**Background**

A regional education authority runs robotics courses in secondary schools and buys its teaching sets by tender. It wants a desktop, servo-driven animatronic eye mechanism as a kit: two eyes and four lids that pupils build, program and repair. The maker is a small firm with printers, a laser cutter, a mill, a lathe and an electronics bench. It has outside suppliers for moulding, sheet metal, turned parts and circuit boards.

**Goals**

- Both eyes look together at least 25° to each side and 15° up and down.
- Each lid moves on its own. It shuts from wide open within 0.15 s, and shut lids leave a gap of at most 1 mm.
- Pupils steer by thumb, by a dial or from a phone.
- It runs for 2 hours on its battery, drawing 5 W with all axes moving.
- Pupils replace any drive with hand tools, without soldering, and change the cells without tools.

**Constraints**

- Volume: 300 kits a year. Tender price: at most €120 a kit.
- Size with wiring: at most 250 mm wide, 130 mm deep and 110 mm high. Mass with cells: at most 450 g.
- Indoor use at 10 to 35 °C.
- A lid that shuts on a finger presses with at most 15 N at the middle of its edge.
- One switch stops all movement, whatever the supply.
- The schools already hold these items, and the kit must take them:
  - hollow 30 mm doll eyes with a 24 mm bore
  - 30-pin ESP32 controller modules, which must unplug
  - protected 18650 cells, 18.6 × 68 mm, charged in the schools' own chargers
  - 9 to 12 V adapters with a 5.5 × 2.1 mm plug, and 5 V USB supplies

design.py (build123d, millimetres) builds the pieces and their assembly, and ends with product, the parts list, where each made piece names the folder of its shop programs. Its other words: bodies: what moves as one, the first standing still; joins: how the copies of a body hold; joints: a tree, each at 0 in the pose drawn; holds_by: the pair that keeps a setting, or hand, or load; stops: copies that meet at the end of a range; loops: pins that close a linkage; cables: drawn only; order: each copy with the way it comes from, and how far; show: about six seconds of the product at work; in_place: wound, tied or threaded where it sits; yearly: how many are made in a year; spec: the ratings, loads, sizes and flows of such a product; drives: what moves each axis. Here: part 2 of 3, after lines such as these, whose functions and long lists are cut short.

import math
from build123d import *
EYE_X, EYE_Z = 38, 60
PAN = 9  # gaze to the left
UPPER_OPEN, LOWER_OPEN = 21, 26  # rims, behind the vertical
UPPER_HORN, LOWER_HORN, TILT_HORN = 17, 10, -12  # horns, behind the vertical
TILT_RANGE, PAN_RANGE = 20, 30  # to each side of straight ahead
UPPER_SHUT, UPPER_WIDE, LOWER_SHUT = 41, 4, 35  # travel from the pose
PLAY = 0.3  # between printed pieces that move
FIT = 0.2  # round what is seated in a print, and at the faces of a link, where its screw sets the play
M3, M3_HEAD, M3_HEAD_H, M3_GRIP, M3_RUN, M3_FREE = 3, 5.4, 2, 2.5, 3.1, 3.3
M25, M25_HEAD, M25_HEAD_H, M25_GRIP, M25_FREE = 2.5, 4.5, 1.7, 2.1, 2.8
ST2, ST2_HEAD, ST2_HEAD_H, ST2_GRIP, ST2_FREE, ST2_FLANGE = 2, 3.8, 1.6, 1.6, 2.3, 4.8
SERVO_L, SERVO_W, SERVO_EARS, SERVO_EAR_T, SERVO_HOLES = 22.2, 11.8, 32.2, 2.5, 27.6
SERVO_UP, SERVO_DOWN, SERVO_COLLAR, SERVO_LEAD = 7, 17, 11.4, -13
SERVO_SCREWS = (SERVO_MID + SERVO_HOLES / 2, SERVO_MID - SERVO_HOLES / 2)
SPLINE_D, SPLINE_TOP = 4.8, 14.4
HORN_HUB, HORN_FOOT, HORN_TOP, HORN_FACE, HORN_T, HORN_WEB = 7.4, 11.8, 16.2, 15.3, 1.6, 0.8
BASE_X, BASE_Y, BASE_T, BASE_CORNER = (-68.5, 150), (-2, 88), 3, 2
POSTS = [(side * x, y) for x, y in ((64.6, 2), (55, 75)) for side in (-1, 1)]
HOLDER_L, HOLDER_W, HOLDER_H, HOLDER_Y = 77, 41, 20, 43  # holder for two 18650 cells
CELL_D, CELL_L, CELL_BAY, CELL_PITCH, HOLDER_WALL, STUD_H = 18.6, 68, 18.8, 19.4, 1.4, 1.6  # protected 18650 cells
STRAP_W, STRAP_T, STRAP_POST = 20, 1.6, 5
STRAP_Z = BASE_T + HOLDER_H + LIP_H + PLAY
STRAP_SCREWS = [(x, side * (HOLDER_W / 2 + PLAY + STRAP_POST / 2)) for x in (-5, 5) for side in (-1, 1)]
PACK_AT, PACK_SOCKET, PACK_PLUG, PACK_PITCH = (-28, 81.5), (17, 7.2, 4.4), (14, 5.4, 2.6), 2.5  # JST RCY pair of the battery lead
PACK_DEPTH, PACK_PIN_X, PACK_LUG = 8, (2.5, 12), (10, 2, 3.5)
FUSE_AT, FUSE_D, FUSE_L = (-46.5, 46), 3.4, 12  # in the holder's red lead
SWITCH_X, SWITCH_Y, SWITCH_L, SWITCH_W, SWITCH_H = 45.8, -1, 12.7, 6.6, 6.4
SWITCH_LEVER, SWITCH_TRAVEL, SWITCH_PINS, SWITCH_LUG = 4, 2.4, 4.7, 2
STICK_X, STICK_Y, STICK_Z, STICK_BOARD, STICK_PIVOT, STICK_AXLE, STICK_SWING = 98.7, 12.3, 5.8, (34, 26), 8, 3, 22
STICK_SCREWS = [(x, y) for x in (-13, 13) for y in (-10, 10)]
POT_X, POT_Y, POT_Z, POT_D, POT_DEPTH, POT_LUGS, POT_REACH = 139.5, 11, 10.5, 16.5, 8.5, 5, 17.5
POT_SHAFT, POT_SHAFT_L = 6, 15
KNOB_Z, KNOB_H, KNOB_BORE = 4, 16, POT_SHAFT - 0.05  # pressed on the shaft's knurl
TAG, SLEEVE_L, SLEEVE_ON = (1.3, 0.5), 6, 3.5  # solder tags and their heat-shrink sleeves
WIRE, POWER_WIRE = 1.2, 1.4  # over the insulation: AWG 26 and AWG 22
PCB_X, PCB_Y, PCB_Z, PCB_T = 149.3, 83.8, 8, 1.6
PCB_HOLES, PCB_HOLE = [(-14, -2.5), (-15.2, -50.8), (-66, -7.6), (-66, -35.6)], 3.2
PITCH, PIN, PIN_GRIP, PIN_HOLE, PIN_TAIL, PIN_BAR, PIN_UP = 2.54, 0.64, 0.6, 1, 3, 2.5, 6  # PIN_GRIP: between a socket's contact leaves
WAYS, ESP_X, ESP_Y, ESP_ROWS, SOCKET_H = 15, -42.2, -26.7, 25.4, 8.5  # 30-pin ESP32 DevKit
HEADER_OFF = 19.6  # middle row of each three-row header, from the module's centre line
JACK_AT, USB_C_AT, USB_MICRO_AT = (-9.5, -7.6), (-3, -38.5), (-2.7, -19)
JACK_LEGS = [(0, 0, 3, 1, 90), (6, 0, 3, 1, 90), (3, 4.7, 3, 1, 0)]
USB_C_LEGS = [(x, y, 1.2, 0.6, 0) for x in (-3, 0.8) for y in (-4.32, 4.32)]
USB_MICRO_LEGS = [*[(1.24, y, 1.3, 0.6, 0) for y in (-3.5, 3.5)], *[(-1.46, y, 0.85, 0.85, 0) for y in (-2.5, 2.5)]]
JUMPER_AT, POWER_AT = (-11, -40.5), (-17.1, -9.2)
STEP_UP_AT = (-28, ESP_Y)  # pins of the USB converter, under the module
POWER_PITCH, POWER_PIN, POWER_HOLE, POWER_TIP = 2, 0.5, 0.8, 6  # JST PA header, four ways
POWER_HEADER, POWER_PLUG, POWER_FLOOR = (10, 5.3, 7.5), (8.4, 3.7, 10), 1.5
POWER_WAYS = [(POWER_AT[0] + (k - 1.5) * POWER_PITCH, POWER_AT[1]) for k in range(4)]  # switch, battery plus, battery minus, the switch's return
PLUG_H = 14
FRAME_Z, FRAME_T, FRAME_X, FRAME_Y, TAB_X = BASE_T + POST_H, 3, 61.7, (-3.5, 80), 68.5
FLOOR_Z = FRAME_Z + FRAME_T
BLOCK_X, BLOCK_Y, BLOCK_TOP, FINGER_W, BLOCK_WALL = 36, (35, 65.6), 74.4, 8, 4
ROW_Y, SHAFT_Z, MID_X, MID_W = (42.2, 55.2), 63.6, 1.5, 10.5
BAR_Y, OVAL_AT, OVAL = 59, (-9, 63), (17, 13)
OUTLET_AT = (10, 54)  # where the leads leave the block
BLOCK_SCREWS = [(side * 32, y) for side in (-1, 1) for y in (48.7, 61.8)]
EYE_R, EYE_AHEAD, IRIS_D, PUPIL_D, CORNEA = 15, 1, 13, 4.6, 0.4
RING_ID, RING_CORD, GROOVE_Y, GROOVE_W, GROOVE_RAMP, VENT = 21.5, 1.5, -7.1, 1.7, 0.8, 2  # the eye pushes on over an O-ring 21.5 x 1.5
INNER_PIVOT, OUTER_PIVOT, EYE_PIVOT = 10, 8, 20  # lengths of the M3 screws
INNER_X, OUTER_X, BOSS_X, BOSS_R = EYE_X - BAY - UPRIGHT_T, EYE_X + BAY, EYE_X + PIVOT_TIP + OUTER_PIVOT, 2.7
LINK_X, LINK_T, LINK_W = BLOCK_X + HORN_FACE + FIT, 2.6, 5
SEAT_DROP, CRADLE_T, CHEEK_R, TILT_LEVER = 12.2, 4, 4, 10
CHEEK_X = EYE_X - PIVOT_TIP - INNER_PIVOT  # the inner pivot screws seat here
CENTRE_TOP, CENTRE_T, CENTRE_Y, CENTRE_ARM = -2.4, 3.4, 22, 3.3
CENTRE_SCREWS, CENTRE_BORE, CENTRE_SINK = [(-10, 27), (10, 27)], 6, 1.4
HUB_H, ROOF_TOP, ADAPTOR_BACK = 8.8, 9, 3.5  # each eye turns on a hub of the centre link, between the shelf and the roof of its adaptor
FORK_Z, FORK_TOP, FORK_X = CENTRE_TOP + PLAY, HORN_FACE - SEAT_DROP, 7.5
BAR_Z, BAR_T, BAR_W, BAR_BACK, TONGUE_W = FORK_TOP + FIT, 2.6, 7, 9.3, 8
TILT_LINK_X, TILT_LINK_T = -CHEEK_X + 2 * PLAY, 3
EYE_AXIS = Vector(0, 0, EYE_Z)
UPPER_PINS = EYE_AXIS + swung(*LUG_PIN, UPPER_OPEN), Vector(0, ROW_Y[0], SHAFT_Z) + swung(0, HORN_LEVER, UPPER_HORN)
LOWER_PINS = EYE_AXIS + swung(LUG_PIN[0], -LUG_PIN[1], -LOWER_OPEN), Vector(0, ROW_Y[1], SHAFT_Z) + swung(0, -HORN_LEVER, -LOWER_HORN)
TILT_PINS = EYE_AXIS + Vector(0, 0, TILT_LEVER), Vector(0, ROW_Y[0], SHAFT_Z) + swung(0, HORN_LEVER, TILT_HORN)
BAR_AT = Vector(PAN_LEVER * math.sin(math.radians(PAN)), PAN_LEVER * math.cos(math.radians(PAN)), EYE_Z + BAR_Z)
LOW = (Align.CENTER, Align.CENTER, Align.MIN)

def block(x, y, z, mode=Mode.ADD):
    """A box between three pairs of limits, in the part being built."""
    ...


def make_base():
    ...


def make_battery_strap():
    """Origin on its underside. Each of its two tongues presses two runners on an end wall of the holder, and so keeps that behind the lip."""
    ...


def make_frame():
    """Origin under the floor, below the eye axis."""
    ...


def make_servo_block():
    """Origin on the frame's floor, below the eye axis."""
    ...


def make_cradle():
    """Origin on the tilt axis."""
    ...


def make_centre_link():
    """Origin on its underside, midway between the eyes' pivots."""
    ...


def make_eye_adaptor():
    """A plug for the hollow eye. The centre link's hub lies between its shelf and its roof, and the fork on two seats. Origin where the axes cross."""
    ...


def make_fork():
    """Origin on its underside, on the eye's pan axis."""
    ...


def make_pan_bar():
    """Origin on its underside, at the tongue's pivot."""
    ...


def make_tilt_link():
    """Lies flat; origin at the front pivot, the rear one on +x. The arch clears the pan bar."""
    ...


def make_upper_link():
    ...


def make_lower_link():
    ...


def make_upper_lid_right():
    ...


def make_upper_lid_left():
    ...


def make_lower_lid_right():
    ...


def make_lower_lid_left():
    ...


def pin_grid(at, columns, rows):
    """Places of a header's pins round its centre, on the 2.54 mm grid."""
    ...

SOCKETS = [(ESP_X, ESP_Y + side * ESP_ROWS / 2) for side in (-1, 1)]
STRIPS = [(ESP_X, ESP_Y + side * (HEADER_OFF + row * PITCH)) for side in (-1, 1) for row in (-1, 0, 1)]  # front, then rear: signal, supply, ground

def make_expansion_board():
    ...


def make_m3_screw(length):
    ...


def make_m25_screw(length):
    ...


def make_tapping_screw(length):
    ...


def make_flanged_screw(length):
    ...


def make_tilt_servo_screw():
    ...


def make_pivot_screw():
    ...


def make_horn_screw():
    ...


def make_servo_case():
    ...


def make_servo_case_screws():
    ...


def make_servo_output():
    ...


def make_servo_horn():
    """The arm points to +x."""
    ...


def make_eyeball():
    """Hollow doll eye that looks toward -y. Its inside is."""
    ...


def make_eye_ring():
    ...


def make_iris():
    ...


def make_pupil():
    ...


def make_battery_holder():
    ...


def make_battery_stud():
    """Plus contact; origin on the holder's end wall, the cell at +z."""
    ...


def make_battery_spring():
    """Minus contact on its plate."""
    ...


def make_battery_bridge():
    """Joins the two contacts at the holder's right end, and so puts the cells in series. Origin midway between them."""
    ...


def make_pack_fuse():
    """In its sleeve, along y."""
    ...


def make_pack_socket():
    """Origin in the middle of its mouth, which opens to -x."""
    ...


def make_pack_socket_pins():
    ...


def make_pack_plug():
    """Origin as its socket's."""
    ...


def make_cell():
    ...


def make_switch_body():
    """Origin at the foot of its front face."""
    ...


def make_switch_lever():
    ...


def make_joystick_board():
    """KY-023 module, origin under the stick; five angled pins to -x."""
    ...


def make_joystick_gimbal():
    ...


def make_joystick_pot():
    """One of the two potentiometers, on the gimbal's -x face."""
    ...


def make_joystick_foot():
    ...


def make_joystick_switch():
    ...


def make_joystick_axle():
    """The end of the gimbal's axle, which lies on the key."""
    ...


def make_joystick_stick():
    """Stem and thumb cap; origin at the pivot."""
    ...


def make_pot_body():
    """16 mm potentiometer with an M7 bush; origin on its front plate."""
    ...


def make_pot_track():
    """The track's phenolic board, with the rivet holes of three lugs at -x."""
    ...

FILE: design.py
def make_pot_lug():
    with BuildPart() as lug:
        with BuildSketch(Plane.XY.offset(-1.2)):
            with Locations((-9.5, 0)):
                Circle(1.6)
                Rectangle(POT_REACH - 9.5, TAG[0], align=(Align.MAX, Align.CENTER))
                Circle(0.7, mode=Mode.SUBTRACT)
        extrude(amount=TAG[1])
    return lug.part


def make_sleeve():
    """Shrunk over a solder tag and its wire; origin at the tag's tip, the wire at +z."""
    with BuildPart() as sleeve:
        with Locations((0, 0, -SLEEVE_ON)):
            Cylinder(1.15, SLEEVE_L, align=LOW)
            Box(*TAG, SLEEVE_ON, align=LOW, mode=Mode.SUBTRACT)
        Cylinder(POWER_WIRE / 2, SLEEVE_L, align=LOW, mode=Mode.SUBTRACT)
    return sleeve.part


def make_pot_shaft():
    with BuildPart() as shaft:
        with Locations((0, 0, -1.45)):
            Cylinder(POT_SHAFT / 2, POT_SHAFT_L + 1.45, align=LOW)
        with Locations((0, 0, POT_SHAFT_L)):
            Box(1, 7, 12, mode=Mode.SUBTRACT)
            with PolarLocations(POT_SHAFT / 2, 18):  # knurl
                Box(0.5, 0.35, 12, mode=Mode.SUBTRACT)
    return shaft.part


def make_knob():
    with BuildPart() as knob:
        with BuildSketch(Plane.XZ):
            Polygon((4.5, 0), (7.5, 0), (7.5, 2.6), (6, 3.8), (5.1, KNOB_H - 0.6), (4.2, KNOB_H - 0.6), (4.2, KNOB_H - 2), (0, KNOB_H - 2), (0, POT_SHAFT_L - KNOB_Z),
                    (KNOB_BORE / 2, POT_SHAFT_L - KNOB_Z), (KNOB_BORE / 2, 3), (4.5, 3), align=None)
        revolve(axis=Axis.Z)
        with Locations((0, 0, 4.2)):
            with PolarLocations(6.9, 10, start_angle=18):  # flutes
                Cylinder(1.5, KNOB_H, rotation=(0, -3, 0), align=LOW, mode=Mode.SUBTRACT)
    return knob.part


def make_knob_cap():
    with BuildPart() as cap:
        with Locations((0, 0, KNOB_H - 2)):
            Cylinder(4.2, 2, align=LOW)
        with BuildSketch(Plane.XY.offset(KNOB_H - 0.6)):
            Polygon((2.6, -3.2), (6, 0), (2.6, 3.2), align=None)
        extrude(amount=0.6)
    return cap.part


def make_header_bar(columns, rows):
    """Origin on the board's top face."""
    with BuildPart() as bar:
        with BuildSketch():
            Rectangle(columns * PITCH, rows * PITCH)
            with GridLocations(PITCH, PITCH, columns, rows):
                Rectangle(PIN, PIN, mode=Mode.SUBTRACT)
        extrude(amount=PIN_BAR)
    return bar.part


def make_header_pins(columns, rows):
    with BuildPart() as pins:
        with BuildSketch(Plane.XY.offset(-PIN_TAIL)):
            with GridLocations(PITCH, PITCH, columns, rows):
                Rectangle(PIN, PIN)
        extrude(amount=PIN_TAIL + PIN_BAR + PIN_UP)
    return pins.part


def make_pin_socket():
    with BuildPart() as socket:
        Box(WAYS * PITCH, PITCH, SOCKET_H, align=LOW)
        with Locations((0, 0, -PIN_TAIL / 2)):
            with GridLocations(PITCH, PITCH, WAYS, 1):
                Box(PIN, PIN, PIN_TAIL)
        with Locations((0, 0, SOCKET_H)):
            with GridLocations(PITCH, PITCH, WAYS, 1):
                Box(PIN_GRIP, PIN_GRIP, 2 * PIN_UP + 1, mode=Mode.SUBTRACT)
    return socket.part


def make_plug(ways, height=PLUG_H):
    """Crimp housing for 2.54 mm pins, ways along y; origin at its mouth."""
    with BuildPart() as plug:
        Box(PITCH - 0.04, ways * PITCH - 0.04, height, align=LOW)
        chamfer(plug.edges().filter_by(Axis.Z), 0.2)
        with GridLocations(PITCH, PITCH, 1, ways):
            Box(PIN_GRIP, PIN_GRIP, 2 * PIN_UP + 0.6, mode=Mode.SUBTRACT)
        if height == PLUG_H:
            with Locations((0, 0, height)):
                with GridLocations(PITCH, PITCH, 1, ways):
                    Box(1.7, 1.7, 2 * (PLUG_H - PIN_UP), mode=Mode.SUBTRACT)
    return plug.part


def power_ways(size, z, mode):
    """A square bar or hole for each way of the battery header, in the part being built."""
    with Locations((0, 0, z[0])):
        with GridLocations(POWER_PITCH, 1, len(POWER_WAYS), 1):
            Box(size, size, z[1] - z[0], align=LOW, mode=mode)


def power_plug_body(play, mode):
    """The JST PA plug, with the two ribs that key it, in the part being built."""
    width, depth, height = POWER_PLUG
    with Locations((0, 0, POWER_FLOOR)):
        Box(width + 2 * play, depth + 2 * play, height, align=LOW, mode=mode)
        with Locations(*[(side * POWER_PITCH, -depth / 2) for side in (-1, 1)]):
            Box(0.8 + 2 * play, POWER_HEADER[1] - depth, height, align=LOW, mode=mode)


def make_battery_header():
    """Origin on the board's top face."""
    with BuildPart() as header:
        Box(*POWER_HEADER, align=LOW)
        power_plug_body(FIT / 2, Mode.SUBTRACT)
        power_ways(POWER_PIN, (0, POWER_FLOOR), Mode.SUBTRACT)
    return header.part


def make_battery_header_pins():
    with BuildPart() as pins:
        power_ways(POWER_PIN, (-PIN_TAIL, POWER_TIP), Mode.ADD)
    return pins.part


def make_battery_plug():
    """Origin as its header's."""
    with BuildPart() as plug:
        power_plug_body(0, Mode.ADD)
        power_ways(POWER_PIN - PIN + PIN_GRIP, (POWER_FLOOR, POWER_TIP), Mode.SUBTRACT)
        power_ways(POWER_WIRE + FIT, (POWER_TIP, POWER_FLOOR + POWER_PLUG[2]), Mode.SUBTRACT)
    return plug.part


def make_esp32_module():
    """30-pin DevKit; origin on the sockets, amid its pins, the antenna at -x."""
    top = PIN_BAR + PCB_T
    with BuildPart() as module:
        with BuildSketch(Plane.XY.offset(PIN_BAR)):
            with Locations((2.2, 0)):
                RectangleRounded(51.5, 28.3, 2)
                with GridLocations(46.5, 23.3, 2, 2):
                    Circle(1.3, mode=Mode.SUBTRACT)
        extrude(amount=PCB_T)
        with GridLocations(1, ESP_ROWS, 1, 2):
            Box(WAYS * PITCH, PITCH, PIN_BAR, align=LOW)
        block((-23, 2.5), (-9, 9), (top, top + 0.8))  # the radio's own board
        block((12, 17), (-3.5, 1.5), (top, top + 0.9))  # serial bridge
        block((11.5, 18), (4, 7.5), (top, top + 1.6))  # regulator
        for y in (-7.5, 7.5):  # boot and reset keys
            block((21, 25), (y - 1.5, y + 1.5), (top, top + 1.8))
        with Locations((0, 0, -PIN_UP)):
            with GridLocations(PITCH, ESP_ROWS, WAYS, 2):
                Box(PIN, PIN, PIN_UP + top, align=LOW)
    return module.part


def make_esp32_solder():
    """The tips of the module's pins in their solder cones, and the solder along the radio's edges. Origin on the module's board."""
    with BuildPart() as solder:
        with GridLocations(PITCH, ESP_ROWS, WAYS, 2):
            Box(PIN, PIN, 1.2, align=LOW)
            Cone(0.9, 0.5, 0.7, align=LOW)
        with Locations((-7, 0)):
            with GridLocations(PITCH / 2, 18.8, 14, 2):
                Box(0.8, 0.8, 0.6, align=LOW)
    return solder.part


def make_esp32_shield():
    with BuildPart() as shield:
        Box(17.6, 15.8, 2.4, align=LOW)
        chamfer(shield.faces().sort_by(Axis.Z)[-1].edges(), 0.3)
    return shield.part


def usb_socket(width, height, back, mouth, legs=()):
    """Origin on the board, mouth to +x."""
    with BuildPart() as socket:
        with BuildSketch(Plane.YZ.offset(back)):
            with Locations((0, height / 2)):
                RectangleRounded(width, height, 0.35 * height)
        extrude(amount=mouth - back)
        for x, y, length, _, angle in legs:
            with Locations((x, y, -1)):
                Box(0.65 * length, 0.3, 1 + height / 2, rotation=(0, 0, angle), align=LOW)
        with BuildSketch(Plane.YZ.offset(mouth)):
            with Locations((0, height / 2)):
                RectangleRounded(width - 0.6, height - 0.6, 0.35 * height - 0.3)
                Rectangle(width - 2.3, 0.6, mode=Mode.SUBTRACT)
        extrude(amount=back + 1 - mouth, mode=Mode.SUBTRACT)
    return socket.part


def make_usb_c_socket():
    return usb_socket(8.94, 3.2, -3.4, 3.9, USB_C_LEGS)


def make_micro_usb_socket():
    return usb_socket(7.5, 2.5, -1.8, 3.4, USB_MICRO_LEGS)


def make_esp32_usb_socket():
    return usb_socket(7.5, 2.5, -2.8, 2.8)


def make_barrel_jack():
    """For a 5.5 x 2.1 plug; origin under its rear pin, mouth to +x."""
    with BuildPart() as jack:
        with BuildSketch(Plane.YZ.offset(-0.7)):
            Rectangle(9, 6.5, align=(Align.CENTER, Align.MIN))
            with Locations((0, 6.5)):
                Circle(4.2)
        extrude(amount=11)
        block((10.3, 13.7), (-4.5, 4.5), (0, 11))
        for x, y, length, _, angle in JACK_LEGS:
            with Locations((x, y, -PIN_TAIL)):
                Box(length - 0.8, 0.5, PIN_TAIL + 2.5, rotation=(0, 0, angle), align=LOW)
        with BuildSketch(Plane.YZ.offset(13.7)):
            with Locations((0, 6.5)):
                Circle(3.15)
                Circle(1, mode=Mode.SUBTRACT)
        extrude(amount=-9.5, mode=Mode.SUBTRACT)
    return jack.part


def make_usb_converter():
    """Step-up module on three pins, its own board toward -x; origin on the expansion board's top face, amid the pins."""
    top = PIN_BAR + PCB_T
    with BuildPart() as converter:
        block((-PITCH / 2, PITCH / 2), (-1.5 * PITCH, 1.5 * PITCH), (0, PIN_BAR))
        block((-13, 2), (-7.5, 7.5), (PIN_BAR, top))
        block((-11, -5), (-3, 3), (top, top + 3))  # coil
        with Locations((0, 0, -PIN_TAIL)):
            with GridLocations(PITCH, PITCH, 1, 3):
                Box(PIN, PIN, PIN_TAIL + top + 1, align=LOW)
    return converter.part


def cable_tie(width, height, corner, head):
    """Drawn shut round a bundle along x, its head underneath at y = head."""
    with BuildPart() as tie:
        with BuildSketch(Plane.YZ):
            RectangleRounded(width + 1.8, height + 1.8, corner + 0.9)
            RectangleRounded(width, height, corner, mode=Mode.SUBTRACT)
        extrude(amount=1.25, both=True)
        with Locations((0, head, -height / 2 - 1.6)):
            Box(4.4, 4, 3)
    return tie.part


# ---------------------------------------------------------------- where the copies stand
def facing(side, x, y, z):
    """A place whose z axis points along side * x, and whose x axis points up."""
    return Plane((x, y, z), x_dir=(0, 0, 1), z_dir=(side, 0, 0)).location


def along(pins, x):
    """A flat link between two pivots, from x toward +x."""
    return Plane(pins[0] + Vector(x, 0, 0), x_dir=pins[1] - pins[0], z_dir=(1, 0, 0)).location


SIDES = (-1, 1)  # left, right
# pan, tilt, upper left, upper right, lower left, lower right
SERVOS = [Location((0, 0, EYE_Z - SEAT_DROP), (0, 0, -90)), facing(-1, MID_X, ROW_Y[0], SHAFT_Z), *[facing(side, side * BLOCK_X, y, SHAFT_Z) for y in ROW_Y for side in SIDES]]
HORNS = [at * Rot(0, 0, angle) for at, angle in zip(SERVOS, (180 - PAN, TILT_HORN, UPPER_HORN, -UPPER_HORN, 180 - LOWER_HORN, 180 + LOWER_HORN))]
EYES = [Location((side * EYE_X, 0, EYE_Z), (0, 0, -PAN)) for side in SIDES]
ON_BOARD = Pos(PCB_X, PCB_Y, PCB_Z + PCB_T)
STICK, POT = Pos(STICK_X, STICK_Y, STICK_Z), Pos(POT_X, POT_Y, POT_Z)
ESP = ON_BOARD * Pos(ESP_X, ESP_Y, SOCKET_H)
PACK = Pos(*PACK_AT, BASE_T + PACK_SOCKET[2] / 2)
CELL_Z, CELL_END = BASE_T + HOLDER_H - CELL_BAY + CELL_D / 2, HOLDER_L / 2 - HOLDER_WALL


def header_pin(side, column, row):
    """Top of the header's bar at a pin. side -1: front; row -1: signal, beside the module, 0: supply, 1: ground."""
    return Vector(PCB_X + ESP_X + (column - (WAYS - 1) / 2) * PITCH, PCB_Y + ESP_Y + side * (HEADER_OFF + row * PITCH), PCB_Z + PCB_T + PIN_BAR)


SERVO_COLUMNS = (0, 1, 6, 7, 8, 9)  # GPIO 23, 22, 18, 5, 17, 16
JUMPER_PINS = [(5, -1), (6, -1), (12, -1), (13, 0), (13, 1), (3, -1), (14, 0), (14, 1)]  # stick y, x, key, plus, ground; knob wiper, plus, ground
STICK_PLUG = STICK * Location((-STICK_BOARD[0] / 2 - 1, 0, PCB_T + PITCH / 2), (0, -90, 0))
SWITCH_TAGS = [Plane((SWITCH_X + x, SWITCH_Y + SWITCH_H + 5, BASE_T + SWITCH_W / 2), x_dir=(0, 0, 1), z_dir=(0, 1, 0)).location for x in (0, SWITCH_PINS)]
POT_TAGS = [POT * Plane((-POT_REACH, k * POT_LUGS, TAG[1] / 2 - 1.2), x_dir=(0, 1, 0), z_dir=(-1, 0, 0)).location for k in (-1, 0, 1)]
LINTEL = BLOCK_TOP - OVAL_AT[1] - OVAL[1] / 2  # the wall above the oval opening
WALL_TIE, WALL_TIE_SIZE = Pos(OVAL_AT[0], BAR_Y + 5.3, BLOCK_TOP - LINTEL / 2), (11, LINTEL + 0.1, 0.3, 4)
BUNDLE_TIE, BUNDLE_TIE_SIZE = Location((81, 73, 45), (180, 0, 0)), (10, 11, 3.5, -2)

if __name__ == "__main__":
    m3 = {length: make_m3_screw(length) for length in (8, 10, EYE_PIVOT)}
    m25 = {length: make_m25_screw(length) for length in (7, 8)}
    tapping = {length: make_tapping_screw(length) for length in (7, 10)}
    flanged = {length: make_flanged_screw(length) for length in (6.5, 8)}
    pivot, horn_screw, tilt_screw = make_pivot_screw(), make_horn_screw(), make_tilt_servo_screw()
    case, case_screws, output, horn = make_servo_case(), make_servo_case_screws(), make_servo_output(), make_servo_horn()
    adaptor, ring, fork, eyeball, iris, pupil = make_eye_adaptor(), make_eye_ring(), make_fork(), make_eyeball(), make_iris(), make_pupil()
    upper_link, lower_link, cell, stud, spring = make_upper_link(), make_lower_link(), make_cell(), make_battery_stud(), make_battery_spring()
    header, header_pins, socket, servo_plug, jumper_plug = make_header_bar(WAYS, 1), make_header_pins(WAYS, 1), make_pin_socket(), make_plug(3), make_plug(1)
    stick_pot, lug, sleeve = make_joystick_pot(), make_pot_lug(), make_sleeve()
    link_face = LINK_X + LINK_T + FIT
    assembly = Compound(children=[
        Pos(0, 0, 0) * make_base(),  # Base-1
        Pos(0, 0, FRAME_Z) * make_frame(),  # Frame-1
        Pos(0, 0, FLOOR_Z) * make_servo_block(),  # Servo block-1
        Pos(EYE_AXIS) * make_cradle(),  # Cradle-1
        Pos(0, 0, EYE_Z + CENTRE_TOP - CENTRE_T) * make_centre_link(),  # Centre link-1
        *[at * adaptor for at in EYES],  # Eye adaptor
        *[at * Location((0, GROOVE_Y + GROOVE_W / 2, 0), (90, 0, 0)) * ring for at in EYES],  # Eye ring
        *[at * Pos(0, 0, FORK_Z) * fork for at in EYES],  # Fork
        *[at * Pos(0, -EYE_AHEAD, 0) * eyeball for at in EYES],  # Eyeball
        *[at * Pos(0, -EYE_AHEAD, 0) * iris for at in EYES],  # Iris
        *[at * Pos(0, -EYE_AHEAD, 0) * pupil for at in EYES],  # Pupil
        Pos(BAR_AT) * make_pan_bar(),  # Pan bar-1
        along(TILT_PINS, TILT_LINK_X) * make_tilt_link(),  # Tilt link-1
        Location((-EYE_X, 0, EYE_Z), (-UPPER_OPEN, 0, 0)) * make_upper_lid_left(),  # Upper lid left-1
        Location((EYE_X, 0, EYE_Z), (-UPPER_OPEN, 0, 0)) * make_upper_lid_right(),  # Upper lid right-1
        Location((-EYE_X, 0, EYE_Z), (LOWER_OPEN, 0, 0)) * make_lower_lid_left(),  # Lower lid left-1
        Location((EYE_X, 0, EYE_Z), (LOWER_OPEN, 0, 0)) * make_lower_lid_right(),  # Lower lid right-1
        *[along(UPPER_PINS, x) * upper_link for x in (-LINK_X - LINK_T, LINK_X)],  # Upper link

        *[along(LOWER_PINS, x) * lower_link for x in (-LINK_X - LINK_T, LINK_X)],  # Lower link
        *[at * case for at in SERVOS],  # Servo case
        *[at * case_screws for at in SERVOS],  # Servo case screws
        *[at * output for at in HORNS],  # Servo output
        *[at * horn for at in HORNS],  # Servo horn
        *[at * Pos(0, 0, SPLINE_TOP + HORN_WEB) * horn_screw for at in HORNS],  # Horn screw
        *[SERVOS[0] * Pos(x, 0, SERVO_EAR_T) * flanged[6.5] for x in SERVO_SCREWS],  # Pan servo screw
        *[SERVOS[1] * Pos(x, 0, SERVO_EAR_T) * tilt_screw for x in SERVO_SCREWS],  # Tilt servo screw
        *[at * Pos(x, 0, SERVO_EAR_T) * flanged[8] for at in SERVOS[2:] for x in SERVO_SCREWS],  # Servo screw
        Pos(BAR_AT) * Pos(0, 0, BAR_T + FIT) * flanged[6.5],  # Tongue screw-1
        *[Pos(BAR_AT) * Pos(side * EYE_X, 0, BAR_T + FIT) * m25[8] for side in SIDES],  # Bar screw
        *[at * Pos(0, 0, ROOF_TOP) * m3[EYE_PIVOT] for at in EYES],  # Eye pivot screw
        *[at * Pos(x, 0, FORK_TOP) * tapping[10] for at in EYES for x in (-FORK_X, FORK_X)],  # Fork screw
        *[Pos(x, y, EYE_Z + CENTRE_TOP - CENTRE_SINK) * m3[10] for x, y in CENTRE_SCREWS],  # Centre link screw
        *[facing(-side, side * CHEEK_X, 0, EYE_Z) * m3[INNER_PIVOT] for side in SIDES],  # Inner pivot screw
        *[facing(side, side * BOSS_X, 0, EYE_Z) * m3[OUTER_PIVOT] for side in SIDES],  # Outer pivot screw
        facing(1, TILT_LINK_X + TILT_LINK_T + PLAY, 0, EYE_Z + TILT_LEVER) * m3[10],  # Tilt link screw-1
        facing(1, TILT_LINK_X + TILT_LINK_T + FIT, TILT_PINS[1].Y, TILT_PINS[1].Z) * pivot,  # Horn pivot screw-1
        *[facing(side, side * link_face, pins[1].Y, pins[1].Z) * pivot for pins in (UPPER_PINS, LOWER_PINS) for side in SIDES],  # Horn pivot screw
        *[facing(side, side * link_face, pins[0].Y, pins[0].Z) * tapping[7] for pins in (UPPER_PINS, LOWER_PINS) for side in SIDES],  # Lug screw
        *[Location((x, y, FRAME_Z), (180, 0, 0)) * m3[10] for x, y in BLOCK_SCREWS],  # Block screw
        *[Pos(x, y, FLOOR_Z) * m3[10] for x, y in POSTS],  # Frame screw
        Pos(0, HOLDER_Y, BASE_T) * make_battery_holder(),  # Battery holder-1
        *[facing(-side, side * CELL_END, HOLDER_Y + side * CELL_PITCH / 2, CELL_Z) * stud for side in SIDES],  # Battery stud
        *[facing(side, -side * CELL_END, HOLDER_Y + side * CELL_PITCH / 2, CELL_Z) * spring for side in SIDES],  # Battery spring
        facing(-1, CELL_END, HOLDER_Y, CELL_Z) * make_battery_bridge(),  # Battery bridge-1
        Pos(*FUSE_AT, CELL_Z) * make_pack_fuse(),  # Pack fuse-1
        PACK * make_pack_plug(),  # Pack plug-1
        PACK * make_pack_socket(),  # Pack socket-1
        PACK * make_pack_socket_pins(),  # Pack socket pins-1
        *[facing(side, side * (CELL_END - STUD_H - CELL_L), HOLDER_Y + side * CELL_PITCH / 2, CELL_Z) * cell for side in SIDES],  # Cell
        Pos(0, HOLDER_Y, STRAP_Z) * make_battery_strap(),  # Battery strap-1
        *[Pos(x, HOLDER_Y + y, STRAP_Z + STRAP_T) * tapping[7] for x, y in STRAP_SCREWS],  # Strap screw
        Pos(SWITCH_X, SWITCH_Y, BASE_T) * make_switch_body(),  # Power switch-1
        Pos(SWITCH_X - SWITCH_TRAVEL / 2, SWITCH_Y, BASE_T + SWITCH_W / 2) * make_switch_lever(),  # Switch lever-1
        STICK * make_joystick_board(),  # Joystick board-1
        STICK * make_joystick_gimbal(),  # Joystick gimbal-1
        *[STICK * Rot(0, 0, angle) * stick_pot for angle in (0, -90)],  # Joystick pot
        STICK * make_joystick_foot(),  # Joystick foot-1
        STICK * make_joystick_switch(),  # Joystick key-1
        STICK * make_joystick_axle(),  # Joystick axle-1
        STICK * Pos(0, 0, STICK_PIVOT) * make_joystick_stick(),  # Joystick stick-1
        *[STICK * Pos(x, y, PCB_T) * m25[7] for x, y in STICK_SCREWS],  # Joystick screw
        POT * make_pot_body(),  # Potentiometer-1
        POT * make_pot_track(),  # Potentiometer track-1
        *[POT * Pos(0, k * POT_LUGS, 0) * lug for k in (-1, 0, 1)],  # Potentiometer lug
        *[at * sleeve for at in SWITCH_TAGS + POT_TAGS],  # Sleeve
        POT * make_pot_shaft(),  # Potentiometer shaft-1
        POT * Pos(0, 0, KNOB_Z) * make_knob(),  # Knob-1
        POT * Pos(0, 0, KNOB_Z) * make_knob_cap(),  # Knob cap-1
        Pos(PCB_X, PCB_Y, PCB_Z) * make_expansion_board(),  # Expansion board-1
        *[ON_BOARD * Pos(at) * m3[8] for at in PCB_HOLES],  # Board screw
        *[ON_BOARD * Pos(at) * socket for at in SOCKETS],  # Module socket
        *[ON_BOARD * Pos(at) * header for at in STRIPS],  # Pin header
        *[ON_BOARD * Pos(at) * header_pins for at in STRIPS],  # Header pins
        ON_BOARD * Pos(JUMPER_AT) * make_header_bar(1, 3),  # Jumper header-1
        ON_BOARD * Pos(JUMPER_AT) * make_header_pins(1, 3),  # Jumper header pins-1
        ON_BOARD * Pos(JUMPER_AT) * Pos(0, PITCH / 2, PIN_BAR) * make_plug(2, PIN_UP + 0.5),  # Jumper-1
        ON_BOARD * Pos(POWER_AT) * make_battery_header(),  # Battery header-1
        ON_BOARD * Pos(POWER_AT) * make_battery_header_pins(),  # Battery header pins-1
        ON_BOARD * Pos(JACK_AT) * make_barrel_jack(),  # Barrel jack-1
        ON_BOARD * Pos(STEP_UP_AT) * make_usb_converter(),  # USB converter-1
        ON_BOARD * Pos(USB_C_AT) * make_usb_c_socket(),  # USB C socket-1
        ON_BOARD * Pos(USB_MICRO_AT) * make_micro_usb_socket(),  # Micro USB socket-1
        ESP * make_esp32_module(),  # ESP32 module-1
        ESP * Pos(0, 0, PIN_BAR + PCB_T) * make_esp32_solder(),  # ESP32 solder-1
        ESP * Pos(-7, 0, PIN_BAR + PCB_T + 0.8) * make_esp32_shield(),  # ESP32 shield-1
        ESP * Pos(25.7, 0, PIN_BAR + PCB_T) * make_esp32_usb_socket(),  # ESP32 USB socket-1
        *[Pos(header_pin(1, column, 0)) * servo_plug for column in SERVO_COLUMNS],  # Servo plug
        *[Pos(header_pin(-1, *pin)) * jumper_plug for pin in JUMPER_PINS],  # Wire plug
        ON_BOARD * Pos(POWER_AT) * make_battery_plug(),  # Battery plug-1
        *[STICK_PLUG * Pos(at) * jumper_plug for at in pin_grid((0, 0), 1, 5)],  # Joystick plug
        WALL_TIE * cable_tie(*WALL_TIE_SIZE),  # Wall tie-1
        BUNDLE_TIE * cable_tie(*BUNDLE_TIE_SIZE),  # Bundle tie-1
    ])


# ---------------------------------------------------------------- wiring
X, Y, Z = Vector(1, 0, 0), Vector(0, 1, 0), Vector(0, 0, 1)
IN_PLUG = PLUG_H - PIN_UP
SERVO_WIRES = ("#f09a2a plastic", "#c8202a plastic", "#3d2a26 plastic")  # signal, plus, ground
BLACK, BROWN, RED, ORANGE, YELLOW, GREEN, BLUE, VIOLET = (f"{c} plastic" for c in ("#181818", "#6b4438", "#c8202a", "#e8863a", "#e2c53a", "#1f9a68", "#2e6cc0", "#54429a"))


def headings(points, first, last):
    points = [Vector(p) for p in points]
    return points, [first, *[((b - a).normalized() + (c - b).normalized()).normalized() for a, b, c in zip(points, points[1:], points[2:])], last]


def wire(finish, points, first, last, bodies=(), d=WIRE, straight=()):
    """Where an end lies at a plug's back, the wire runs on inside it to the tip of the pin. straight: the points from which it runs straight to the next."""
    points, ways = headings(points, first, last)
    for k in straight:
        ways[k] = ways[k + 1] = (points[k + 1] - points[k]).normalized()
    if points[0] in STICK_PINS:
        points, ways = [points[0] - first * IN_PLUG, *points], [first, *ways]
    if last == -Z:
        points, ways = [*points, points[-1] + last * IN_PLUG], [*ways, last]
    return {"d": d, "finish": finish, "through": [[bodies[k] if k < len(bodies) else "base", list(p), list(w)] for k, (p, w) in enumerate(zip(points, ways))]}


def ribbon(finishes, starts, way, ends, first, last, bodies=()):
    """Wires side by side. way: points of the centre line, each with the direction in which the wires follow each other."""
    points, ways = headings([starts[len(starts) // 2], *[p[:3] for p in way], ends[len(ends) // 2]], first, last)
    across = [(p[3] - w * p[3].dot(w)).normalized() * WIRE for p, w in zip(way, ways[1:])]
    return [wire(finish, [a, *[p + u * (k - (len(finishes) - 1) / 2) for p, u in zip(points[1:], across)], b], first, last, bodies) for k, (finish, a, b) in enumerate(zip(finishes, starts, ends))]


def plugged(side, column, row):
    return header_pin(side, column, row) + Z * PLUG_H


def servo_lead(servo, column, flip, way, bodies=()):
    starts = [(SERVOS[servo] * Pos(SERVO_W / 2 - 1, flip * k * WIRE, SERVO_LEAD)).position for k in (-1, 0, 1)]
    return ribbon(SERVO_WIRES, starts, way, [plugged(1, SERVO_COLUMNS[column], row) for row in (-1, 0, 1)], SERVOS[servo].x_axis.direction, -Z, bodies)


def through_block(layer, up=-1):
    """In at the upper opening of the block's wall, round behind the tilt servo and out at the lower one; layer 0 is the innermost lead."""
    radius, x, y = 5.3 + 1.3 * layer, (OVAL_AT[0] + OUTLET_AT[0]) / 2 + 0.5, BLOCK_Y[1] - BLOCK_WALL
    turn = [(x - radius * math.cos(math.radians(a)), y - 1.5 - radius * math.sin(math.radians(a)), z, Z * up) for a, z in ((20, 60), (90, 56.5), (160, 54))]
    return [(x - radius, y + BLOCK_WALL, 61.5, Z * up), *turn, (x + radius, y + BLOCK_WALL, 53.5, Z * up), (x + radius + 7, y + 10 + 0.6 * layer, 50 + layer, Z * up)]


def in_tie(y, z):
    return tuple(BUNDLE_TIE.position + Vector(0, y, z))


def over(column, z):
    return (header_pin(1, SERVO_COLUMNS[column], 0).X - 0.5, header_pin(1, 0, 0).Y, z, Y)


def pack_way(x, side):
    """In line with a contact of the battery lead's plug and socket. side -1: plus, 1: minus."""
    return (PACK * Pos(x, side * PACK_PITCH / 2)).position


def holder_lead(x, side):
    """In line with a contact at the holder's left end. side -1: plus, 1: minus."""
    return Vector(-x, HOLDER_Y + side * CELL_PITCH / 2, CELL_Z)


POWER_PINS = [(ON_BOARD * Pos(*p, POWER_TIP + IN_PLUG)).position for p in POWER_WAYS]
FUSE_ENDS = [Vector(*FUSE_AT, CELL_Z) + Y * side * FUSE_L / 2 for side in SIDES]
STICK_PINS = [(STICK_PLUG * Pos(*p, PLUG_H)).position for p in pin_grid((0, 0), 1, 5)]  # key, y, x, plus, ground
KNOB_PINS, SWITCH_PINS_AT = [at.position for at in POT_TAGS], [at.position for at in SWITCH_TAGS]

# Rails
#   VBAT   7.4 V, 2.9 A with all servos stalled: two protected 18650 cells in series -> 5 A fuse in the holder's lead -> keyed plug -> keyed header -> 3 A resettable fuse
#   VJACK  9 to 12 V from the barrel jack -> 3 A resettable fuse -> diode; it cuts the battery off
#   VUSB   5 V from either USB socket of the board -> diode -> 2 A resettable fuse -> transistor -> step-up converter from 4.5 V onto +5V, which then has 5 V, 1.5 A; a second diode from each socket feeds the module's VIN
#   +5V    5 V, 5 A, from the step-down converter on the board: six servos (0.6 A each at stall) on the rear header, and the module's VIN through a diode
#   +3V3   3.3 V, from the board's regulator through the yellow jumper: joystick and potentiometer on the front header
# Each servo has its own driver and position potentiometer, and one three-wire lead to the rear header, with 330 ohms in its signal:
#   pan GPIO 23, tilt GPIO 22, upper left lid GPIO 18, upper right GPIO 5, lower left GPIO 17, lower right GPIO 16
# Inputs: stick y GPIO 32, stick x GPIO 33, stick key GPIO 13 (five-wire ribbon); knob GPIO 34 (three wires).
# The slide switch is the stop (two wires to the battery header): open, it shuts off the converter and the USB transistor, and so all drives on any supply.
cables = [
    *servo_lead(0, 0, -1, [(1, -12.5, 33, X), (8, -20, 29, -Z), (19, -24, 27, -Z), (31, -21, 26, -Z), (39, -10, 26, -Z), (41, 6, 28, -Z), (40, 28, 28.5, -Z),
                (38, 56, 28, -Z), (38, 76, 27, -Z), (45, 85, 33, Y - Z), (60, 80, 41, Y), (*in_tie(-1.9, -3.6), Y), (87, 74, 36, Y)], ["cradle"] * 3),
    *servo_lead(1, 1, -1, [(15.5, 43, 76, Y - X), (16.5, 49, 82, -X), (13, 59, 81, -X), (5, 66.5, 77.5, -X - Y), (-2.5, 72.5, 70, -X - Y), (-6, 70.5, 63, -Z - X),
                *through_block(3), (38, 75, 49, Y - Z), (60, 77, 45, Y), (*in_tie(1.9, -3.6), Y), (89, 76, 37, Y)]),
    *servo_lead(2, 2, -1, [(-22.5, 43.5, 76, Y - X), (-19.5, 53, 80.5, -X), (-18, 63, 79, -X), (-15, 68, 74, Y - X - Z), (OVAL_AT[0], 68.5, 71.7, -Z),
                (-2, 71, 71, -Z), (0, 74, 65.5, -Z), (-2.5, 72, 61, -Z), *through_block(1), (38, 73, 46, Y - Z), (60, 73, 44, Y),
                (*in_tie(-1.9, -2.2), Y), (95, 74, 41, Y), over(2, 32)]),
    *servo_lead(3, 3, 1, [(21.5, 42.8, 74, Y), (16.5, 45, 77, Y), (10, 49, 78.5, X + Y), (7, 58, 78.5, X), (1, 64, 77, X + Y), (-2.5, 69.5, 71, X),
                (-5.5, 70, 64, Z + X), *through_block(2, 1), (38, 77, 52, Y + Z), (62, 79, 46, Y), (*in_tie(1.9, -2.2), Y), (97, 78, 42, Y), over(3, 33)]),
    *servo_lead(4, 4, -1, [(-22.5, 56.5, 75, Y - X), (-20, 61.5, 78, -X), (-17.5, 66, 75.5, Y - X - Z), (OVAL_AT[0], 66.8, 71.7, -Z), (-2, 72, 71.5, -Z),
                (0.5, 73.5, 66.5, -Z), (-1, 71, 62, -Z), *through_block(0), (38, 71, 43, Y - Z), (60, 71, 45.5, Y), (*in_tie(-1.9, -0.8), Y), (98, 74, 44, Y), over(4, 34)]),
    *servo_lead(5, 5, 1, [(22.5, 56.5, 76, X + Y), (18, 62.5, 80, X + Y), (11, 66.5, 77, X + Y), (0, 73.5, 68.5, X + Y), (-7.5, 70, 62.5, Z + X), *through_block(4, 1),
                (38, 79, 55, Y + Z), (60, 81, 49, Y), (*in_tie(1.9, -0.8), Y), (101, 80, 46, Y), over(5, 35)]),
    *ribbon((GREEN, YELLOW, ORANGE, RED, BROWN), STICK_PINS, [(61, 12.3, 9.5, Y), (52, 14, 15, Y - Z), (47, 21, 23, Y - X - Z), (49, 33, 27, -X), (58, 45, 27, Y - X),
                (67, 55, 31, Y - X), (71, 65, 42, Y - X), (*in_tie(0.5, 2.6), Y), (94, 78, 53, Y), (108, 76, 49, X + Y), (116, 64, 42, X),
                (116, 50, 35, X)], [plugged(-1, *JUMPER_PINS[k]) for k in (2, 0, 1, 3, 4)], -X, -Z),
    wire(VIOLET, [KNOB_PINS[0], (116.5, 7, 12), (116, 18, 24), (111, 32, 43), (105, 48, 51), (97, 62, 53), (88, 69, 50), in_tie(-3.6, 1), (75, 66, 39), (75, 59, 33),
                (83, 51, 30), (98, 48, 30), (112, 46, 33), (122, 40, 33), plugged(-1, *JUMPER_PINS[7])], -X, -Z),
    wire(BLUE, [KNOB_PINS[1], (117, 12, 12), (115.5, 22, 23), (111, 35, 41), (105, 50, 49), (97, 63, 51), (88, 70, 48.5), in_tie(-2.3, 1), (74.5, 70, 40),
                (78, 68, 32.5), (86, 66, 36.5), (90, 60, 44), (93, 49, 43), (96, 41, 33), plugged(-1, *JUMPER_PINS[5])], -X, -Z),
    wire(GREEN, [KNOB_PINS[2], (117, 17, 12), (114.5, 26, 23), (110.5, 38, 40), (104, 52, 48), (97, 64.5, 50), (88, 71, 47.5), in_tie(-1, 1), (76.5, 67.5, 40),
                (76.5, 60, 34.5), (84, 52.5, 31.5), (98, 49.5, 31.5), (113, 47.5, 34.5), (123, 42, 34), plugged(-1, *JUMPER_PINS[6])], -X, -Z),
    # the holder's own leads, which come out with it
    wire(RED, [holder_lead(CELL_END, -1), holder_lead(HOLDER_L / 2 + 1.5, -1), FUSE_ENDS[0]], -X, Y, d=POWER_WIRE, straight=(0,)),
    wire(RED, [FUSE_ENDS[1], (-46.5, 62, 12), (-46, 72, 8), (-42.5, 78.3, 5.8), pack_way(PACK_DEPTH - PACK_PLUG[0], -1), pack_way(PACK_PIN_X[0], -1)], Y, X, d=POWER_WIRE, straight=(4,)),
    wire(BLACK, [holder_lead(CELL_END, 1), holder_lead(HOLDER_L / 2, 1), (-43.5, 55.5, 14.2), (-46, 63, 14.5), (-48, 73, 9.5), (-44, 80.5, 6), pack_way(PACK_DEPTH - PACK_PLUG[0], 1),
                 pack_way(PACK_PIN_X[0], 1)], -X, X, d=POWER_WIRE, straight=(0, 6)),
    # from their socket to the board
    wire(BROWN, [pack_way(PACK_PIN_X[1], -1), pack_way(PACK_SOCKET[0], -1), (8, 78, 4.5), (34, 75, 4.5), (49, 66, 6), (54, 52, 9), (62, 46, 13), (72, 49, 20), (83, 54, 25.5), (100, 60, 27.5),
                 (116, 64, 30), (125.5, 66.5, 33), (130, 72, 31), POWER_PINS[1]], X, -Z, d=POWER_WIRE, straight=(0,)),
    wire(BLACK, [pack_way(PACK_PIN_X[1], 1), pack_way(PACK_SOCKET[0], 1), (12, 84.5, 8), (32, 87, 19), (46, 90, 35), (60, 87, 48), in_tie(2.5, 1), (100, 82, 49), (120, 81, 44), (131, 77, 35),
                 POWER_PINS[2]], X, -Z, d=POWER_WIRE, straight=(0,)),
    # the switch
    wire(RED, [SWITCH_PINS_AT[0], (45.8, 15, 6.6), (48.5, 27, 12), (53, 45, 19), (61.5, 61, 27.5), (67.5, 63.5, 42), (71.5, 70.5, 47), in_tie(1, 4.3), (95, 68, 54), (108, 76.5, 52),
               (122.5, 75, 49), (128.5, 75, 36), POWER_PINS[0]], Y, -Z, d=POWER_WIRE),
    wire(RED, [SWITCH_PINS_AT[1], (50.5, 15, 6.6), (52, 26, 13), (56, 44, 21), (64, 60, 27), (66, 66, 40.5), (71, 70, 48.5), in_tie(-0.5, 4.3), (90, 68, 53.5), (102.5, 61.5, 55.5),
               (113, 53, 52), (126, 54, 45), (135, 61, 42), (136, 71, 36), POWER_PINS[3]], Y, -Z, d=POWER_WIRE),
]


# ---------------------------------------------------------------- the product
def copies(name, *numbers):
    return [f"{name}-{n}" for n in numbers]


def printed(finish, *names, **more):
    return {name: {"folder": name.lower().replace(" ", "_"), "material": "PLA", "finish": finish, **more} for name in names}


def bought(what, material, finish, grams, **more):
    return {"bought": what, "material": material, "finish": finish, "grams": grams, **more}


def forming(what, d, pitch, length, grams):
    """A screw that forms its own thread in the print's undersize hole."""
    return bought(what, "steel", "nickel", grams, threads=[{"male": True, "d": d, "pitch": -pitch, "from": [0, 0, 0], "to": [0, 0, -length]}])


def m3_screw(length):
    return forming(f"thread-forming pan head screw M3x{length}, cross recess", M3, 0.5, length, round(0.3 + 0.045 * length, 2))


def pin_header(bar, pins, rows, ways):
    what = f"straight pin header, {rows} x {ways} tinned pins at 2.54 mm, 3 A"
    return {bar: bought(what, "PBT-GF30", "black plastic", round(0.02 * rows * ways, 2)), pins: bought(what, "brass C260", "nickel", round(0.04 * rows * ways, 2))}


def hinge(name, on, moves, at, axis, limits=None):
    return {"name": name, "type": "hinge", "on": on, "moves": moves, "at": list(at), "axis": list(axis), **({"range": limits} if limits else {})}


def put(names, way=(0, 0, 1), travel=30):
    return {"put": names, "from": list(way), "travel": travel}


def servo_drive(n):
    return [f"Servo case-{n}", f"Servo output-{n}"]


def servo_unit(n):
    return [*servo_drive(n), f"Servo case screws-{n}"]


def servo_screws(n):
    return copies("Servo screw", 2 * n - 5, 2 * n - 4) if n > 2 else copies("Tilt servo screw" if n == 2 else "Pan servo screw", 1, 2)


def doll_eye(n):
    return [f"Eyeball-{n}", f"Iris-{n}", f"Pupil-{n}"]


SERVO = "hobby servo SG90 micro 9 g, plastic gears, position potentiometer, 4.8 to 6 V, 0.18 N m"
EYE = "acrylic doll eye 30 mm, hollow, with set-in iris and pupil"
JOYSTICK = "joystick module KY-023, two 10k potentiometers, centring spring and push key"
KNOB_POT = "rotary potentiometer WH148, 10k linear, solder lugs, knurled shaft 6 x 15"
KNOB = "control knob for shaft 6 mm knurled 18T, 12 x 16, skirt 15, with a push-in cap"
HOLDER = "battery holder 2 x 18650 in series, 77 x 41 x 20, with leads, 7.4 V"
PACK_INLET = "JST RCY receptacle, 2 ways, keyed, 3 A"
POWER_INLET = "JST PA header B04B-PASK, 4 ways at 2 mm, shrouded and keyed, 3 A"
SWITCH = "slide switch SPDT 12.7 x 6.6, 5 A, lever 4"
MODULE = "ESP32 DevKit controller module, 30 pins, Wi-Fi and Bluetooth, 5 V 1 W"
LID_BLUE = "#0a86e6 plastic"
# name, piece, number of its servo, link, side, pivots, axis, travel; all lids open toward plus
LIDS = [("upper left lid", "Upper lid left-1", 3, "Upper link-1", -1, UPPER_PINS, -X, [-UPPER_SHUT, UPPER_WIDE]),
        ("upper right lid", "Upper lid right-1", 4, "Upper link-2", 1, UPPER_PINS, -X, [-UPPER_SHUT, UPPER_WIDE]),
        ("lower left lid", "Lower lid left-1", 5, "Lower link-1", -1, LOWER_PINS, X, [-LOWER_SHUT, 0]),
        ("lower right lid", "Lower lid right-1", 6, "Lower link-2", 1, LOWER_PINS, X, [-LOWER_SHUT, 0])]
HEADER_BARS = [*copies("Pin header", *range(1, 7)), "Jumper header-1", "Battery header-1"]
HEADER_PINS = [*copies("Header pins", *range(1, 7)), "Jumper header pins-1", "Battery header pins-1"]
GAZE = -EYES[0].y_axis.direction
AXES = ["pan", "tilt", *[lid_[0] for lid_ in LIDS]]
STALL, NO_LOAD = 0.18, 600  # N m and degrees a second at the servo's output; a third of stall is taken as its lasting torque
LEVERAGE = [(1, 1), (0.53, 0.63), *[(0.95, 1.15)] * 2, *[(0.94, 1.3)] * 2]  # least and most that each linkage gives over its range


def horn_body(n):
    return [f"Servo output-{n}", f"Servo horn-{n}", f"Horn screw-{n}"]


def lids_at(upper, lower):
    return {lid_[0]: upper if lid_[5] is UPPER_PINS else lower for lid_ in LIDS}


product = {
    "name": "Bionic eye kit, servo-driven animatronic eye robot",
    "yearly": 300,
    "pieces": {
        **printed("white plastic", "Battery strap", flexible=True),
        **printed("white plastic", "Base", "Frame", "Servo block", "Cradle", "Centre link", "Eye adaptor", "Fork", "Pan bar", "Tilt link", "Upper link", "Lower link"),
        **printed(LID_BLUE, "Upper lid left", "Upper lid right", "Lower lid left", "Lower lid right"),
        "Expansion board": {"folder": "expansion_board", "material": "FR4", "finish": "black plastic"},
        "Eyeball": bought(EYE, "acrylic", "#efe9d6 plastic", 4.4),
        "Eye ring": {"bought": f"ORING {RING_ID}x{RING_CORD}", "material": "silicone", "finish": "white rubber"},
        "Iris": bought(EYE, "acrylic", "#55322a plastic", 0.3),
        "Pupil": bought(EYE, "acrylic", "black plastic", 0.1),
        "Servo case": bought(SERVO, "PC", "#1b2f9e plastic", 8.3),
        "Servo case screws": bought(SERVO, "steel", "nickel", 0.05),
        "Servo output": bought(SERVO, "acetal (POM)", "white plastic", 0.3, threads=[{"male": False, "d": ST2, "pitch": 0.4, "from": [0, 0, SPLINE_TOP], "to": [0, 0, SPLINE_TOP - 4.5]}]),
        "Servo horn": bought("single-arm horn for the SG90 spline", "acetal (POM)", "white plastic", 0.3),
        "Horn screw": bought("horn screw M2x4, cross recess", "steel", "nickel", 0.13, threads=[{"male": True, "d": ST2, "pitch": 0.4, "from": [0, 0, 0], "to": [0, 0, -4]}]),
        "Servo screw": forming("washer head tapping screw 2x8, cross recess", ST2, 0.9, 8, 0.28),
        "Tilt servo screw": forming("flanged button head screw M2x8, hex socket 1.3", ST2, 0.4, 8, 0.25),
        **{name: forming("washer head tapping screw 2x6.5, cross recess", ST2, 0.9, 6.5, 0.25) for name in ("Pan servo screw", "Tongue screw")},
        "Horn pivot screw": {"bought": "TAPPING 1.7x8", "finish": "nickel"},
        "Fork screw": {"bought": "TAPPING 2x10", "finish": "nickel"},
        **{name: {"bought": "TAPPING 2x7", "finish": "nickel"} for name in ("Lug screw", "Strap screw")},
        **{name: forming(f"thread-forming pan head screw M2.5x{length}, cross recess", M25, 0.45, length, 0.4) for name, length in (("Joystick screw", 7), ("Bar screw", 8))},
        **{name: m3_screw(length) for name, length in (("Inner pivot screw", INNER_PIVOT), ("Outer pivot screw", OUTER_PIVOT), ("Eye pivot screw", EYE_PIVOT), ("Board screw", 8))},
        **{name: m3_screw(10) for name in ("Centre link screw", "Tilt link screw", "Block screw", "Frame screw")},
        "Battery holder": bought(HOLDER, "PP", "black plastic", 13),
        "Battery stud": bought(HOLDER, "spring steel", "nickel", 0.4),
        "Battery spring": bought(HOLDER, "spring steel", "nickel", 0.5, flexible=True),
        "Battery bridge": bought(HOLDER, "spring steel", "nickel", 0.07),
        "Pack fuse": bought("axial fuse 5 A 32 V, 2.4 x 7, soldered in line under a heat-shrink sleeve", "rubber EPDM", "black rubber", 0.3),
        "Pack plug": bought("JST RCY plug, 2 ways, keyed, 3 A", "PA6", "#b81c22 plastic", 0.3),
        "Pack socket": bought(PACK_INLET, "PA6", "#b81c22 plastic", 0.4),
        "Pack socket pins": bought(PACK_INLET, "brass C260", "nickel", 0.06),
        "Cell": bought("lithium-ion cell 18650, 3.7 V 2.2 Ah, with protection circuit and PTC thermistor", "steel", "#26262c plastic", 45),
        "Power switch": bought(SWITCH, "steel", "zinc steel", 1.5),
        "Switch lever": bought(SWITCH, "acetal (POM)", "black plastic", 0.2),
        "Joystick board": bought(JOYSTICK, "FR4", "black plastic", 3.2),
        "Joystick gimbal": bought(JOYSTICK, "steel", "zinc steel", 4),
        "Joystick pot": bought(JOYSTICK, "PA6", "#a9c4b4 plastic", 0.6),

        "Joystick foot": bought(JOYSTICK, "PA6", "#a9c4b4 plastic", 0.2),
        "Joystick key": bought(JOYSTICK, "PA6", "black plastic", 0.2),
        "Joystick axle": bought(JOYSTICK, "acetal (POM)", "white plastic", 0.05),
        "Joystick stick": bought(JOYSTICK, "ABS", "#242426 plastic", 2.5),
        "Potentiometer": bought(KNOB_POT, "steel", "zinc steel", 5.5),
        "Potentiometer track": bought(KNOB_POT, "phenolic laminate", "#6a3e22 plastic", 0.4),
        "Potentiometer lug": bought(KNOB_POT, "brass C260", "nickel", 0.05),
        "Potentiometer shaft": bought(KNOB_POT, "aluminium", "aluminium", 1.3),
        "Knob": bought(KNOB, "ABS", "black plastic", 1.3),
        "Knob cap": bought(KNOB, "ABS", "#ecd84a plastic", 0.1),
        "Sleeve": bought("heat-shrink sleeve 2.4 x 6", "rubber EPDM", "black rubber", 0.02),
        "Module socket": bought("socket strip 1x15, 2.54 mm pitch, 8.5 mm high", "PBT-GF30", "black plastic", 1.2),
        **pin_header("Pin header", "Header pins", 1, WAYS),
        **pin_header("Jumper header", "Jumper header pins", 1, 3),
        "Battery header": bought(POWER_INLET, "PBT-GF30", "black plastic", 0.3),
        "Battery header pins": bought(POWER_INLET, "brass C260", "nickel", 0.07),
        "Jumper": bought("shorting jumper, 2.54 mm pitch", "PBT-GF30", "#e2dc3a plastic", 0.1),
        "Barrel jack": bought("board socket for a 5.5 x 2.1 DC plug, 12 V 3 A", "PBT-GF30", "black plastic", 1.3),
        "USB converter": bought("step-up converter module, 3 to 5 V in, 5 V 2 A out, 15 x 15, on three pins at 2.54 mm", "FR4", "black plastic", 1.5),
        "USB C socket": bought("USB-C receptacle, 6 pins, power only", "steel", "nickel", 0.6),
        "Micro USB socket": bought("micro USB B receptacle", "steel", "nickel", 0.3),
        "ESP32 module": bought(MODULE, "FR4", "black plastic", 7.6),
        "ESP32 solder": bought(MODULE, "brass C260", "nickel", 0.4),
        "ESP32 shield": bought(MODULE, "nickel silver", "nickel", 0.7),
        "ESP32 USB socket": bought(MODULE, "steel", "nickel", 0.3),
        "Servo plug": bought("servo lead plug 1x3, 2.54 mm pitch, 3 A", "PA6", "black plastic", 0.4),
        **{name: bought("jumper wire plug 1x1, 2.54 mm pitch", "PA6", "black plastic", 0.15) for name in ("Wire plug", "Joystick plug")},
        "Battery plug": bought("JST PA plug PAP-04V-S, 4 ways at 2 mm, keyed and latched, 3 A", "PA6", "black plastic", 0.4),
        **{name: bought("nylon cable tie 2.5 wide, drawn shut and cut short", "PA6", "white plastic", 0.15) for name in ("Wall tie", "Bundle tie")},
    },
    "bodies": {
        "base": ["Base-1"],
        "cradle": ["Cradle-1", "Centre link-1", "Servo case-1", "Servo case screws-1", "Tilt link screw-1", *servo_screws(1), *copies("Centre link screw", 1, 2),
                   *copies("Inner pivot screw", 1, 2)],
        **{name: [*doll_eye(n), f"Eye adaptor-{n}", f"Eye ring-{n}", f"Fork-{n}", f"Eye pivot screw-{n}", f"Bar screw-{n}", *copies("Fork screw", 2 * n - 1, 2 * n)]
           for n, name in ((1, "left eye"), (2, "right eye"))},
        "pan bar": ["Pan bar-1"],
        "pan horn": [*horn_body(1), "Tongue screw-1"],
        "tilt link": ["Tilt link-1"],
        "tilt horn": [*horn_body(2), "Horn pivot screw-1"],
        **{name: [piece, f"Lug screw-{n - 2}"] for name, piece, n, *_ in LIDS},
        **{f"{name} link": [link] for name, _, _, link, *_ in LIDS},
        **{f"{name} horn": [*horn_body(n), f"Horn pivot screw-{n - 1}"] for name, _, n, *_ in LIDS},
        "stick": ["Joystick stick-1"],
        "knob": ["Potentiometer shaft-1", "Knob-1", "Knob cap-1"],
        "switch lever": ["Switch lever-1"],
    },
    "joins": [
        *[[f"Eye ring-{n}", on, "press"] for n in (1, 2) for on in (f"Eye adaptor-{n}", f"Eyeball-{n}")],  # with its lids unlinked and swung wide, the eye pulls off by hand and bares its three screws
        *[["Battery bridge-1", contact, "solder"] for contact in ("Battery stud-2", "Battery spring-1")],
        ["Pack socket-1", "Base-1", "glue"],
        *[[cell_, "Battery holder-1", "snap"] for cell_ in copies("Cell", 1, 2)],
        ["Power switch-1", "Base-1", "glue"],
        ["Potentiometer-1", "Base-1", "glue"],
        ["Knob-1", "Potentiometer shaft-1", "press"],
        *[[f"Sleeve-{n}", on, "crimp"] for n, on in enumerate(["Power switch-1"] * 2 + copies("Potentiometer lug", 1, 2, 3), 1)],  # shrunk on by heat
        *[[part, "Expansion board-1", "solder"] for part in (*copies("Module socket", 1, 2), *HEADER_PINS, "USB converter-1", "Barrel jack-1", "USB C socket-1", "Micro USB socket-1")],
        *[[part, "ESP32 module-1", "solder"] for part in ("ESP32 solder-1", "ESP32 shield-1", "ESP32 USB socket-1")],
        # module, plugs and jumper are held by their spring contacts, and pull off by hand
        *[["ESP32 module-1", socket_, "press"] for socket_ in copies("Module socket", 1, 2)],
        *[[plug, pins, "press"] for plug in copies("Servo plug", *range(1, 7)) for pins in copies("Header pins", 4, 5, 6)],
        *[[f"Wire plug-{n}", f"Header pins-{row + 2}", "press"] for n, (_, row) in enumerate(JUMPER_PINS, 1)],
        ["Jumper-1", "Jumper header pins-1", "press"],
        ["Battery plug-1", "Battery header pins-1", "press"],
        ["Pack plug-1", "Pack socket pins-1", "press"],
        *[[plug, "Joystick board-1", "press"] for plug in copies("Joystick plug", *range(1, 6))],
        ["Wall tie-1", "Servo block-1", "tie"],
    ],
    "joints": [
        hinge("tilt", "base", "cradle", EYE_AXIS, -X, [-TILT_RANGE, TILT_RANGE]),
        hinge("pan", "cradle", "right eye", EYES[1].position, Z, [PAN - PAN_RANGE, PAN + PAN_RANGE]),
        *[hinge(name, "base", name, EYE_AXIS + X * side * EYE_X, axis, limits) for name, _, _, _, side, _, axis, limits in LIDS],
        hinge("left eye pivot", "cradle", "left eye", EYES[0].position, Z),
        hinge("pan bar pin", "right eye", "pan bar", BAR_AT + X * EYE_X, Z),
        hinge("pan servo", "cradle", "pan horn", EYE_AXIS, Z),
        hinge("tilt link pin", "cradle", "tilt link", TILT_PINS[0] + X * TILT_LINK_X, X),
        hinge("tilt servo", "base", "tilt horn", (HORNS[1] * Pos(0, 0, SERVO_COLLAR)).position, X),
        *[hinge(f"{name} pin", name, f"{name} link", pins[0] + X * side * LINK_X, X) for name, _, _, _, side, pins, *_ in LIDS],
        *[hinge(f"{name} servo", "base", f"{name} horn", (HORNS[n - 1] * Pos(0, 0, SERVO_COLLAR)).position, X) for name, _, n, *_ in LIDS],
        {"name": "stick", "type": "ball", "on": "base", "moves": "stick", "at": [STICK_X, STICK_Y, STICK_Z + STICK_PIVOT], "axis": [0, 0, 1],
         "range": [-STICK_SWING, STICK_SWING], "holds_by": "hand"},  # two crossed pivots with a centring spring, and a push down on the key
        {**hinge("knob", "base", "knob", POT.position, Z, [-150, 150]), "holds_by": ["Potentiometer-1", "Potentiometer shaft-1"]},
        {"name": "power", "type": "slide", "on": "base", "moves": "switch lever", "at": [SWITCH_X, SWITCH_Y, BASE_T + SWITCH_W / 2], "axis": [1, 0, 0], "range": [0, SWITCH_TRAVEL],
         "holds_by": ["Power switch-1", "Switch lever-1"]},
    ],
    "stops": [{"joint": "power", "at": at, "between": ["Switch lever-1", "Power switch-1"]} for at in (0, SWITCH_TRAVEL)],
    "loops": [
        {"between": ["pan bar", "left eye"], "at": list(BAR_AT - X * EYE_X), "axis": list(Z)},
        {"between": ["pan bar", "pan horn"], "at": list(BAR_AT), "axis": list(Z)},
        {"between": ["tilt link", "tilt horn"], "at": list(TILT_PINS[1] + X * TILT_LINK_X), "axis": list(X)},
        *[{"between": [f"{name} link", f"{name} horn"], "at": list(pins[1] + X * side * LINK_X), "axis": list(X)} for name, _, _, _, side, pins, *_ in LIDS],
    ],
    "drives": [{"joint": name, "by": servo_drive(n), "rated": round(STALL * least / 3, 3), "peak": round(STALL * least, 3), "speed": round(NO_LOAD / most)}
               for n, (name, (least, most)) in enumerate(zip(AXES, LEVERAGE), 1)],
    "cables": cables,
    "order": [
        put(["Base-1"]),
        put(["Battery strap-1"]),
        put(copies("Strap screw", 1, 2, 3, 4)),
        put(["Pack socket-1", "Pack socket pins-1"]),
        put(["Power switch-1", "Switch lever-1"]),
        # each wire is soldered to its tag before the sleeve goes over it
        put(copies("Sleeve", 1, 2), Y, 5),
